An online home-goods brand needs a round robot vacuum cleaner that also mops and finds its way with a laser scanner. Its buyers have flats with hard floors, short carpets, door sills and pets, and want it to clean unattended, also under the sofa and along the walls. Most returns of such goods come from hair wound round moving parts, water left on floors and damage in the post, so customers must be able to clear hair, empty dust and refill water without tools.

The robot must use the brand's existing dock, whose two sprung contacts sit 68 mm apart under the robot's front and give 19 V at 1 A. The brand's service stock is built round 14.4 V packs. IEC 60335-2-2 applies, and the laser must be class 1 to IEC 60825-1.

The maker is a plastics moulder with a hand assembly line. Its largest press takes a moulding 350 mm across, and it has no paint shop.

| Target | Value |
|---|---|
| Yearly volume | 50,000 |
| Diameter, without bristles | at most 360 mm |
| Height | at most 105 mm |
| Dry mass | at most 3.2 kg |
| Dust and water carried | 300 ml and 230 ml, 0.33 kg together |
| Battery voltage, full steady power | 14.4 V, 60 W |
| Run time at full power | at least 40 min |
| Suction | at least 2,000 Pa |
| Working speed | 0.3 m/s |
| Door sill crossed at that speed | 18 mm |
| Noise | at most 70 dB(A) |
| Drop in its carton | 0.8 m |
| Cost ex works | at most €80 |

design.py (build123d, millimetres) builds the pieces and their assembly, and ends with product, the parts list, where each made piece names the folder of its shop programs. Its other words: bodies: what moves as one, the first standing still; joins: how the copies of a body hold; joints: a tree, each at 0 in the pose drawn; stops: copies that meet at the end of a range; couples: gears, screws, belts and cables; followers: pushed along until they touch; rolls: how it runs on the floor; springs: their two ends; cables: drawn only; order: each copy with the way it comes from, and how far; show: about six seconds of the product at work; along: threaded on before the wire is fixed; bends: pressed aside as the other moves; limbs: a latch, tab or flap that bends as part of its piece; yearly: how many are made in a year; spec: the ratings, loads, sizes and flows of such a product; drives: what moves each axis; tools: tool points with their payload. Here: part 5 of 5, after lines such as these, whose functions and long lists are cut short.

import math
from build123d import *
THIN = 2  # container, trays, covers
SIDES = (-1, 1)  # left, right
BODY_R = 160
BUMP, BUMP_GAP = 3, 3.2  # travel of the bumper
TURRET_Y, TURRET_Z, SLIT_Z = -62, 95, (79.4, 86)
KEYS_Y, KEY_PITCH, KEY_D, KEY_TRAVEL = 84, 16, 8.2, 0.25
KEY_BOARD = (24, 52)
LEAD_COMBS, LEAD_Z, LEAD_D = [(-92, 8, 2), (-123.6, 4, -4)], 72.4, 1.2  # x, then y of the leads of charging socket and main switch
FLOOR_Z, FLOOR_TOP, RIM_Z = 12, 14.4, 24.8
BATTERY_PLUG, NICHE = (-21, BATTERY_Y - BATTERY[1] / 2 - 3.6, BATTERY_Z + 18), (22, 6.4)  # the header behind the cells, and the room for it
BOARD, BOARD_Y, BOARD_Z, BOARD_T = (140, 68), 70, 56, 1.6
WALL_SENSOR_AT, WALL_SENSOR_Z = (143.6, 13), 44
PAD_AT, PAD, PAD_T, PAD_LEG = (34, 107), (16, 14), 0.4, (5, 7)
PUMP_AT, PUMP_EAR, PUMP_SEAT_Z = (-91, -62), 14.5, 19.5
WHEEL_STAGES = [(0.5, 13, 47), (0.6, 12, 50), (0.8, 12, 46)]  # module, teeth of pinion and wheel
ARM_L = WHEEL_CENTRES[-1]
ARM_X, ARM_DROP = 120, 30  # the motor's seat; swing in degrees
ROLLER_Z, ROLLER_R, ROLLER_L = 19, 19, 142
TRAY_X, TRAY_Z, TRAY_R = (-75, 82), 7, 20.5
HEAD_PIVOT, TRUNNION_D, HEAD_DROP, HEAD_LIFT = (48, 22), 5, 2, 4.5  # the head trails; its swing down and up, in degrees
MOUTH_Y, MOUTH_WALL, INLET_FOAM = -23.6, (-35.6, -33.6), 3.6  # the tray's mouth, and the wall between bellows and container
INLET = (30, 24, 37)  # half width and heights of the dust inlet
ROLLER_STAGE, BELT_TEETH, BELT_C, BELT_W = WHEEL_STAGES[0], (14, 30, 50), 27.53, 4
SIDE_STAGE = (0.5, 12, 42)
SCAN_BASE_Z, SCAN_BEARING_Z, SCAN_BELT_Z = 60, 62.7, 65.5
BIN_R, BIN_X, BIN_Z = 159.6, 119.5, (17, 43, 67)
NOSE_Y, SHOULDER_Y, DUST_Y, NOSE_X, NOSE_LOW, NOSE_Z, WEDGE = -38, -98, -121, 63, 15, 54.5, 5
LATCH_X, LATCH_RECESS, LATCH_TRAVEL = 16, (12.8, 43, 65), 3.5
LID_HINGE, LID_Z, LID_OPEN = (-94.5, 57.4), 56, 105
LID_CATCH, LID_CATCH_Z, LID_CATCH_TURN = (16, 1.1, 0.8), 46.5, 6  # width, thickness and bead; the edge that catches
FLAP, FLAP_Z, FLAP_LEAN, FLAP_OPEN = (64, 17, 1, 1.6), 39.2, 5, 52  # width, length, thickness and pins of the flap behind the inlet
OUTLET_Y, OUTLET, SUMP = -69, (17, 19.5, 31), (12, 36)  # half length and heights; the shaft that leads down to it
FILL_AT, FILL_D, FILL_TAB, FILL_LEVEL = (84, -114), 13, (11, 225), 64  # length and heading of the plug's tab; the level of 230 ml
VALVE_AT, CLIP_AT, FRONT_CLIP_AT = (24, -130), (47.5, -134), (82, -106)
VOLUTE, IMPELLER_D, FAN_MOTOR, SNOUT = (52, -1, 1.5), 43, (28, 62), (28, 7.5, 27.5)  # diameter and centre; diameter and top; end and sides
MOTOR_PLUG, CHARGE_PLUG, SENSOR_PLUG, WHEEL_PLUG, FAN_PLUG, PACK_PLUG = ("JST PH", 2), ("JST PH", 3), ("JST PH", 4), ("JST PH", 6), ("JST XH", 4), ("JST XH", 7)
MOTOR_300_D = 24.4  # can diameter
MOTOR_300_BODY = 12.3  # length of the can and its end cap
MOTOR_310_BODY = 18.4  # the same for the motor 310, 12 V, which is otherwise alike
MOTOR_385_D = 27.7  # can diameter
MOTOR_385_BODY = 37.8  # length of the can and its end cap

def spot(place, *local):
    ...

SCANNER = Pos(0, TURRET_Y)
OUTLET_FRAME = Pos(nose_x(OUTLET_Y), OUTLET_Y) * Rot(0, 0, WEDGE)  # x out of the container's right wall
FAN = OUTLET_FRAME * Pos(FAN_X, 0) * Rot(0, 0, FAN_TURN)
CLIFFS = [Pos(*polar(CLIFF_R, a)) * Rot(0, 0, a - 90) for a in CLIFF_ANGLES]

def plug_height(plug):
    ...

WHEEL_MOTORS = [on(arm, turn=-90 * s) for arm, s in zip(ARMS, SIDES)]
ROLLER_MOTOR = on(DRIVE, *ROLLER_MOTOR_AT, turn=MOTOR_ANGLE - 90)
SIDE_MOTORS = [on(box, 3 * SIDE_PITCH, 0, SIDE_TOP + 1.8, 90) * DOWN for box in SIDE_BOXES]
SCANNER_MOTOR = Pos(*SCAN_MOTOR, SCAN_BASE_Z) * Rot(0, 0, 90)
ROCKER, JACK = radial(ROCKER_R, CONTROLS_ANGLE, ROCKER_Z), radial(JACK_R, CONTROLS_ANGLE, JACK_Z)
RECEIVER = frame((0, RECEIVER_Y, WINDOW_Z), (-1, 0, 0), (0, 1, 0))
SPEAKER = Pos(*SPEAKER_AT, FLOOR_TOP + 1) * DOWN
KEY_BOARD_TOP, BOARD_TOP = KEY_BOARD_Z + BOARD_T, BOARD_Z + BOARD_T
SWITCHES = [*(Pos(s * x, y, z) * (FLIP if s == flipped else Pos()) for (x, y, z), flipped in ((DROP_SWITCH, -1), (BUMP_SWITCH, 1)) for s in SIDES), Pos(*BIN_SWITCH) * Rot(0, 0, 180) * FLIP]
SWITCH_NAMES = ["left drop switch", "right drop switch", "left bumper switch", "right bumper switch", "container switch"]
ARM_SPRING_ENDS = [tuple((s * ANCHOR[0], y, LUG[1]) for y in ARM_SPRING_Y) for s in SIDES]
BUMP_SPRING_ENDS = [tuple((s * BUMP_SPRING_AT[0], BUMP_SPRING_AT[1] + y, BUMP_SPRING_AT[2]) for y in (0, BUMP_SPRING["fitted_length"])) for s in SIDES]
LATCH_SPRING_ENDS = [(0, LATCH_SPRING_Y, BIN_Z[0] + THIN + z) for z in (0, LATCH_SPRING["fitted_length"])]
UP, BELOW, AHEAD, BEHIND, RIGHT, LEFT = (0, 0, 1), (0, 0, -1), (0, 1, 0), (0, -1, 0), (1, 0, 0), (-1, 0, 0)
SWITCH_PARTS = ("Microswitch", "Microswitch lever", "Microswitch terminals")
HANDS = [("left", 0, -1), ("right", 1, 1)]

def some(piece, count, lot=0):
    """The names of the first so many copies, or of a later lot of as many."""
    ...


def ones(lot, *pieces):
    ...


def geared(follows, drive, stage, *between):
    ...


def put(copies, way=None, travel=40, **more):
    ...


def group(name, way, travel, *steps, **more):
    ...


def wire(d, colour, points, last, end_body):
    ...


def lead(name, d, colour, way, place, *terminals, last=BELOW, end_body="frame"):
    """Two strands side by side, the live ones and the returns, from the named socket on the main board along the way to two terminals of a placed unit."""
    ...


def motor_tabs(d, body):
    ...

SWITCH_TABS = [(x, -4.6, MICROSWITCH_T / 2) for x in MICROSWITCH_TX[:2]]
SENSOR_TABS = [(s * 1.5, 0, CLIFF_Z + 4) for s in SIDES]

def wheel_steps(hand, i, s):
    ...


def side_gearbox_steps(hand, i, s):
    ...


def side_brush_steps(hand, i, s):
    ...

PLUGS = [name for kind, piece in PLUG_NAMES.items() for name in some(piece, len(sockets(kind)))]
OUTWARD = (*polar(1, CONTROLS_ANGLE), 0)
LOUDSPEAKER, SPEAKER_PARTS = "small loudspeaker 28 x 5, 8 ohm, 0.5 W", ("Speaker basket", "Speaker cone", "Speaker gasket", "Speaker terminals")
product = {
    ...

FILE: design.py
    "stops": [
        *({"joint": f"{hand} arm", "at": at, "between": [f"{hand.capitalize()} gearcase-1", f"{hand.capitalize()} {stop}-1"]} for hand, _, _ in HANDS for at, stop in ((0, "wheel hood"), (ARM_DROP, "pivot cap"))),
        {"joint": "brush head", "at": -HEAD_DROP, "between": ["Brush tray-1", "Chassis-1"]}, {"joint": "brush head", "at": HEAD_LIFT, "between": ["Roller guard-1", "Chassis-1"]},
        *({"joint": "bumper", "at": at, "between": ["Bumper strip-1", "Chassis-1"]} for at in (0, BUMP)),
        {"joint": "container", "at": 0, "between": ["Container base-1", "Chassis-1"]}, {"joint": "dust lid", "at": LID_OPEN, "between": ["Dust lid-1", "Container top-1"]},
        {"joint": "latch", "at": 0, "between": ["Latch-1", "Container top-1"]}, {"joint": "latch", "at": LATCH_TRAVEL, "between": ["Latch-1", "Container base-1"]},
        {"joint": "inlet flap", "at": 0, "between": ["Inlet flap-1", "Container base-1"]}, {"joint": "inlet flap", "at": FLAP_OPEN, "between": ["Inlet flap-1", "Mesh frame-1"]},
    ],
    "couples": [
        *(couple for hand, i, _ in HANDS for couple in [
            geared(f"{hand} second gear", f"{hand} wheel", WHEEL_STAGES[2], *ones(i, "Second gear", "Axle gear")),
            geared(f"{hand} first gear", f"{hand} second gear", WHEEL_STAGES[1], *ones(i, "First gear", "Second gear")),
            geared(f"{hand} wheel motor", f"{hand} first gear", WHEEL_STAGES[0], *ones(i, "Motor pinion", "First gear")),
            geared(f"{hand} lower side gear", f"{hand} side brush", SIDE_STAGE, f"Side gear-{2 * i + 1}", f"Side output gear-{i + 1}"),
            geared(f"{hand} upper side gear", f"{hand} lower side gear", SIDE_STAGE, *some("Side gear", 2, i)[::-1]),
            geared(f"{hand} side motor", f"{hand} upper side gear", SIDE_STAGE, f"Side pinion-{i + 1}", f"Side gear-{2 * i + 2}")]),
        {"follows": "belt gear", "drive": "roller", "between": ["Belt gear-1", "Roller pulley-1"], "belt": "Toothed belt-1"},
        geared("roller motor", "belt gear", ROLLER_STAGE, "Motor pinion-3", "Belt gear-1"),
        {"follows": "scanner motor", "drive": "scanner", "between": ["Scanner pulley-1", "Scanner rotor-1"], "belt": "Round belt-1"},
    ],
    "followers": [{"joint": name, "between": [f"Microswitch lever-{k + 1}", other], "toward": -1}
                  for k, (name, other) in enumerate(zip(SWITCH_NAMES, ("Left gearcase-1", "Right gearcase-1", "Bumper-1", "Bumper-1", "Container base-1")))],
    "springs": [
        *({"copy": f"Wheel spring-{i + 1}", "from": ["frame", ARM_SPRING_ENDS[i][0]], "to": [f"{hand} arm", ARM_SPRING_ENDS[i][1]]} for hand, i, _ in HANDS),
        *({"copy": f"Bumper spring-{i + 1}", "from": ["frame", a], "to": ["bumper", b]} for i, (a, b) in enumerate(BUMP_SPRING_ENDS)),
        {"copy": "Latch spring-1", "from": ["container", LATCH_SPRING_ENDS[0]], "to": ["latch", LATCH_SPRING_ENDS[1]]},
    ],
    "drives": [
        *({"joint": f"{hand} wheel", "by": ones(i, "Wheel motor", "Wheel motor shaft"), "rated": 0.3, "peak": 0.6, "speed": 800} for hand, i, _ in HANDS),  # 57.7:1; the driver limits the current
        *({"joint": f"{hand} side brush", "by": ones(i, "Side motor", "Side motor shaft"), "rated": 0.03, "peak": 0.08, "speed": 880} for hand, i, _ in HANDS),  # 42.9:1; the controller limits the current
        {"joint": "roller", "by": ones(0, "Roller motor", "Roller motor shaft"), "rated": 0.05, "peak": 0.12, "speed": 7200},  # 7.7:1
        {"joint": "scanner", "by": ones(0, "Scanner motor", "Scanner motor shaft"), "rated": 0.003, "peak": 0.012, "speed": 1980},  # 5.6:1
        {"joint": "fan", "by": ones(0, "Fan", "Fan impeller"), "rated": 0.007, "peak": 0.01, "speed": 156000},
    ],
    "tools": [{"on": "Container base-1", "at": [0, SHOULDER_Y, BIN_Z[1]], "payload_kg": 0.33}],  # 230 ml of water and 300 ml of dust
    "rolls": {"along": AHEAD, "wheels": [["left wheel", "Tyre-1"], ["right wheel", "Tyre-2"], ["caster roller", "Caster roller-1"]]},

    # Rails. Battery 14.4 V, 4 A at work and 8 A peak, over three JST XH pins each way (9 A), a 10 A fuse and a power transistor, whose gate the main switch works; it cuts all drives, and there is no other stop button.
    #   Charge: 19 V 1 A from the pads or the socket (two cores in a three-way plug), through diodes and a MAX1873, which holds 0.75 A and 16.8 V by itself, also with the pack flat or the main switch off.
    #   5 V 2 A from a step-down converter, which battery or dock feed, each through a diode; behind it 3.3 V 0.3 A from a regulator, and 3.3 V 0.8 A from a converter for the navigation module, which the controller can turn off.
    # On 14.4 V: each wheel motor from a DRV8870 (1.5 A limit), with its encoder on 3.3 V, six-way lead; roller motor from a transistor, 1.5 A, with a shunt;
    #   side motors each from a transistor with a shunt, 0.3 A, two-way leads; fan with its own driver, 2.1 A over JST XH pins (3 A), four-way lead with speed input and signal;
    #   the rotary transformer from a TC4427 bridge at 100 kHz, flat four-way lead with the optical link's return. The 12 V motors are pulsed down to their voltage.
    # On 5 V: scanner motor and air pump, each from a transistor, 0.3 A, two cores in a three-way plug; speaker from the amplifier.
    # On 3.3 V, to the controller's inputs: four drop sensors, wall sensor and dock receiver (four-way leads), five microswitches (two-way), keys and their lamps (six-way).
    # The leads of battery, keys, dock receiver, main switch and charging socket have a loop, so that each can be unplugged with its part drawn out. Each lead is drawn as two strands, whatever its number of ways
    "cables": [strand for strands in [
        *(entry for hand, i, s in HANDS for entry in [
            lead(f"{hand} wheel", 1.6, "purple", [(s * 71.7, 57, 71.3), (s * 77.5, 57, 65), (s * 77.5, ARM_L, 53)], WHEEL_MOTORS[i], (11, -1.5, -42.5), (11, 1.5, -42.5), end_body=f"{hand} arm"),
            lead(f"{hand} drop switch", 1, "yellow", [(s * 71, 67.5, 71), (s * 84, 52, 70), (s * 90, 44, 63)], SWITCHES[i], *SWITCH_TABS),
            lead(f"{hand} side brush", 1.2, "red", [(s * 71, 79, 70.6), (s * 76, 79, 65), (s * 74.5, 78, 55), (s * 66, 75, 52.4)], SIDE_MOTORS[i], *motor_tabs(MOTOR_300_D, MOTOR_310_BODY), last=(-s, 0, 0)),
            lead(f"{hand} drop sensor", 1.2, "orange", [(s * 72, 90, 71.2), (s * 97, 87, 60), (s * 108.6, 81.8, 34)], CLIFFS[3 * i], *SENSOR_TABS),
            lead(f"{hand} bumper switch", 1, "yellow", [(s * 43, 102, 70.4), (s * 52, 116, 64), (s * 63, 121.5, 49)], SWITCHES[2 + i], *SWITCH_TABS),
            lead(f"front {hand} drop sensor", 1.2, "orange", [(s * 29, 105.5, 71), (s * 39, 116, 67), (s * 44.5, 125, 54), (s * 45.4, 128.2, 33)], CLIFFS[1 + i], *SENSOR_TABS)]),
        [wire(1.2, colour, [Vector(at) for at in ((-15.5 + s, 99.5, BOARD_TOP + plug_height(CHARGE_PLUG)), (-15.5 + s, 104, 69.6), (-15.5 + 4 * s, 111.5, 63.5), (s * 34, 111.5, 62), (s * 41.8, 111, 56), (s * 41.5, 111, 34), (s * 35, 113.5, 25),
                                                  (s * PAD_AT[0], PAD_AT[1] + PAD[1] / 2 - PAD_T / 2, FLOOR_Z + 6.2))], BELOW, "frame") for s, colour in zip(SIDES, ("red", "black"))],
        lead("dock receiver", 1.2, "blue", [(17, 105.5, 71), (17, 116, 66), (8, 123, 62), (-12, 123, 62), (-17, 131, 62), (-12, 138.5, 58), (-4, 138.5, 50)], RECEIVER, (-1.5, 0, -BOARD_T - 4), (1.5, 0, -BOARD_T - 4), last=AHEAD, end_body="bumper"),
        lead("speaker", 1, "white", [(-55.5, 34, 71.3), (-59, 27, 72), (-74, 0, 72), (-95, -36, 68), (-113, -48, 45)], SPEAKER, (-1.35, -8.9, -3.9), (1.35, -8.9, -3.9)),
        lead("pump", 1, "red", [(-48, 34, 71.3), (-52, 27, 72), (-69, -1, 72), (-84, -34, 68), (-90, -47, 50)], Pos(*PUMP_AT), (-4, 11.5, 36.4), (4, 11.5, 36.4)),
        lead("container switch", 1, "yellow", [(-38, 34, 71.3), (-39, 26, 71.6), (-43, 10, 71.6), (-52, -6, 66), (-63, -21, 52), (-68.5, -27, 38)], SWITCHES[4], *SWITCH_TABS),
        lead("roller motor", 1.4, "red", [(-28.5, 34.5, 70.8), (-23, 28, 66), (-20, 21, 57)], ROLLER_MOTOR, *motor_tabs(MOTOR_385_D, MOTOR_385_BODY + 2.5), last=LEFT, end_body="brush head"),
        lead("charging socket", LEAD_D, "red", [(-21.5, 47, 71), (-24, 66, 71.3), (-31, 82, 71.3), (-43, 82, 71.3), (-50, 64, 71.6), (-64, 38, LEAD_Z), (-80, 14, LEAD_Z), *((x, y, LEAD_Z) for x, y, _ in LEAD_COMBS),
                                             (-135, 2.5, 70.6), (-143, -1, 58), (-145, -3, 42)], JACK, (-2, 0, -14), (2, 0, -14)),
        lead("main switch", LEAD_D, "red", [(-15, 47, 71), (-19.5, 66, 70), (-28, 87, 70), (-46, 87, 70), (-53, 70, 70), (-54, 50, 70), (-63, 31, LEAD_Z), (-79, 7, LEAD_Z), *((x, y, LEAD_Z) for x, _, y in LEAD_COMBS),
                                         (-135, -8, 70.6), (-143, -12, 60)], ROCKER, (0, 1.4, -15), (5, 1.4, -15)),
        lead("battery", 1.6, "red", [(0, 35, 72), (5, 28, 64), (14, 31, 50), (10, 38, 40), (-2, 38, 40), (-10, 37, 49), (-18, 41, 51.5)], Pos(*BATTERY_PLUG), *((s * 2.5, 0, plug_height(PACK_PLUG)) for s in SIDES)),
        lead("scanner", 0.4, "white", [(15, 35, 70), (8, 18, 66), (1, -8, 60.6), (0, -20, 60.35), (0, -38, 60.35), (0, -54, 60.35)], SCANNER, (-1, 3.4, SCAN_BASE_Z + THIN + 1), (1, 3.4, SCAN_BASE_Z + THIN + 1), last=UP),
        lead("scanner motor", 1, "red", [(25, 35, 70), (28, 22, 61), (35, 5, 49)], SCANNER_MOTOR, *motor_tabs(MOTOR_300_D, MOTOR_300_BODY), last=BEHIND),
        lead("fan", 1.4, "blue", [(41, 34, 71.5), (70, 0, 70), (88, -34, 70), (97, -52, 69)], FAN, (-5.5, 8, FAN_MOTOR[1]), (-2.5, 9, FAN_MOTOR[1])),
        lead("wall sensor", 1.2, "orange", [(56.5, 38, 71.2), (90, 32, 71), (127, 28, 70), (142, 25, 63)], Pos(*WALL_SENSOR_AT, WALL_SENSOR_Z + 8), (0.7, 9.5), (0.7, 12.5)),
        lead("keys", 1.4, "white", [(35, 63, 70.8), (48, 62, 70), (55, 74, 69), (49, 88, 69), (34, 89, 70.5), (21, 84, 70.8)], Pos(KEY_BOARD[0] / 2 - 1, KEYS_Y, KEY_BOARD_TOP + 1.5), (0, -1.5), (0, 1.5), last=LEFT),
    ] for strand in strands],
    "order": [
        put("Chassis-1"),
        put(some("Charging pad", 2), BELOW), put("Inlet gasket-1", BEHIND), put(some("Drop sensor", 4), UP), put(some("Drop sensor screw", 4), UP), put("Wall sensor-1", UP), put("Wall sensor screw-1", UP),
        *(put(ones(k, *SWITCH_PARTS), UP) for k in (2, 3)), put(some("Switch screw", 2, 1), UP),
        put(ones(0, *SPEAKER_PARTS), UP, 60), *group("pump", UP, 60, put("Air pump-1"), put("Air tube-1", BEHIND), put("Port seal-1", BEHIND)), put(some("Pump screw", 2), UP, 50),
        *group("caster", BELOW, 50, put("Caster fork-1"), put("Caster stem-1", UP), group("caster roller", BELOW, 30, put("Caster roller-1"), put("Caster pin-1", RIGHT))), put("Caster clip-1", LEFT, 10),
        put("Counterweight-1", UP), put(some("Counterweight screw", 2), UP),
        *(step for hand in HANDS for step in side_gearbox_steps(*hand) + wheel_steps(*hand)),
        *group("brush head", UP, 90, put("Brush tray-1"), put("Inlet bellows-1", BEHIND),
               group("roller drive", LEFT, 60, put("Drive case-1"), put(ones(0, "Roller bearing outer ring", "Roller bearing inner ring"), LEFT), put("Belt gear pin-1", LEFT),
                     put(ones(0, "Roller motor", "Roller motor shaft"), RIGHT), put(some("Motor screw", 2, 2), LEFT),
                     *(put(name, LEFT) for name in ("Motor pinion-3", "Belt gear-1", "Roller pulley-1", "Toothed belt-1", "Drive cover-1")), put(some("Drive cover screw", 3), LEFT), put("Felt washer-1", RIGHT)),
               put(some("Drive case screw", 2), LEFT)),
        put(some("Head clip", 2), UP), put(some("Head clip screw", 2), UP), put(ones(4, *SWITCH_PARTS), UP), put("Switch screw-5", UP),
        *group("fan duct", UP, 60, put("Fan duct-1"), put("Outlet gasket-1", LEFT)), put("Fan ring-1", UP),
        *group("fan", UP, 70, put(ones(0, "Fan", "Fan impeller")), *(put(name, tuple(FAN.x_axis.direction)) for name in ones(0, "Exhaust duct", "Exhaust foam"))),
        put("Fan ring-2", UP), put("Fan clamp-1", UP), put(some("Duct screw", 2), UP),
        *group("scanner", UP, 60, put("Scanner base-1"), put(ones(0, "Scanner motor", "Scanner motor shaft"), BELOW), put(some("Small motor screw", 2, 2), UP), put("Scanner pulley-1", UP),
               put("Transformer stator-1", UP), put(ones(0, "Scanner bearing inner ring", "Scanner bearing outer ring"), UP), put("Scanner rotor-1", UP), put("Round belt-1", in_place="wound"),
               group("range module", UP, 30, put("Range module-1"), put("Transformer rotor-1", BELOW)), put("Scanner hood-1", UP), put(some("Hood screw", 2), UP)),
        put(some("Scanner screw", 4), UP), put("Turret cap-1", UP), put(some("Turret screw", 4), UP),
        *group("main board", UP, 40, put("Main board-1"), put(PLUGS, UP)), put(some("Board screw", 4), UP),
        *group("container", BEHIND, 140, put("Container base-1"), put([*some("Drip valve", 2), "Latch spring-1", "Inlet flap-1"], UP), put("Latch-1", UP, 60), put("Container top-1", UP),
               put("Air valve-1", AHEAD), put("Filter gasket-1", UP), group("filter", UP, 40, put("Mesh frame-1"), *(put(name, UP) for name in ones(0, "Filter mesh", "Filter sponge", "Filter"))),
               group("dust lid", UP, 20, put("Dust lid-1"), put("Lid gasket-1", BELOW)), put("Lid pin-1", LEFT), put("Lid pin-2", RIGHT), put("Fill plug-1", UP)),
        *group("top shell", UP, 90, put("Top shell-1"), put(ones(0, "Main switch", "Main switch rocker"), OUTWARD), put("Charging socket-1", OUTWARD), put("Charging socket nut-1", [-v for v in OUTWARD], 20),
               group("keys", UP, 30, put("Key bezel-1"), put(some("Key", 2), BELOW),
                     group("key board", BELOW, 20, put("Key board-1"), *(put(ones(k, "Tactile switch", "Tactile switch plunger"), UP) for k in (0, 1))), put(some("Key board screw", 2), BELOW)),
               put("Top panel-1", UP)),
        put(some("Shell screw", 6), BELOW, 70), put(some("Bumper spring", 2), AHEAD),
        *group("bumper", AHEAD, 170, put("Bumper-1"), put("Sensor window-1", AHEAD), put("Sensor window-2", RIGHT), put("Dock receiver-1", BEHIND), put(some("Receiver screw", 2), BEHIND)),
        put("Bumper strip-1", BELOW), put(some("Strip screw", 6), BELOW),
        put("Bottom cover-1", BELOW), put(some("Cover screw", 8), BELOW), put("Battery-1", BELOW, 60), put("Battery door-1", BELOW), put(some("Door screw", 2), BELOW),
        *group("roller", None, 0, put("Roller core-1"), put([*some("Roller blade", 2), *some("Bristle strip", 2)], RIGHT, 150), put("Drive cap-1", LEFT), put("Idle cap-1", RIGHT),
               put("Roller pin-1", RIGHT), put("Felt washer-2", RIGHT), group("bearing block", RIGHT, 20, put("Bearing block-1"), put("Roller bush-1", LEFT)),
               turn={"at": (TRAY_X[0] + 2.8, 0, ROLLER_Z), "axis": AHEAD, "angle": 8.6}, path=[(6.2, 0, -0.95), (0, 0, -40)]),
        *group("roller guard", BELOW, 30, put("Roller guard-1"), put("Guard lip-1", BELOW)), *(step for hand in HANDS for step in side_brush_steps(*hand)),
        *group("mop", BELOW, 30, put("Mop carrier-1"), put(some("Mop clip", 4), UP), put(some("Mop clip screw", 4), UP), put(some("Hook tape", 2), BELOW), put("Mop pad-1", BELOW)),
    ],
    "show": [
        {"move": {"start key": KEY_TRAVEL}, "light": True, "seconds": 0.3},
        {"move": {"start key": 0, "roll": 300, "roller": 2160, "left side brush": 900, "right side brush": 900, "scanner": 1440, "fan": 3600, "inlet flap": FLAP_OPEN}, "seconds": 2.4, "steady": True},
        {"move": {"bumper": BUMP, "brush head": HEAD_LIFT}, "seconds": 0.3},
        {"move": {"bumper": 0, "brush head": 0, "roll": 180, "caster": 180, "roller": 3240, "left side brush": 1350, "right side brush": 1350, "scanner": 2160, "fan": 5400}, "seconds": 1.2, "steady": True},
        {"move": {"latch": LATCH_TRAVEL, "inlet flap": 0}, "seconds": 0.3}, {"move": {"container": 130}, "seconds": 0.8}, {"move": {"lid catch": LID_CATCH_TURN}, "seconds": 0.2}, {"move": {"dust lid": 90}, "seconds": 0.6},
    ],
    "spec": {"size": [2 * BODY_R, 2 * BODY_R, TURRET_Z], "grams": 2700, "volts": 14.4, "watts": 60,
             "flows": [{"of": "air", "in": (0, MOUTH_Y - 3, sum(INLET[1:]) / 2), "out": spot(OUTLET_FRAME, 12, 0, sum(OUTLET[1:]) / 2), "open": {"inlet flap": FLAP_OPEN}, "bore": 6},
                       {"of": "water", "in": (*FILL_AT, BIN_Z[1]), "out": (VALVE_AT[0] + 8, VALVE_AT[1], BIN_Z[0] + 6), "bore": 3}]},
}
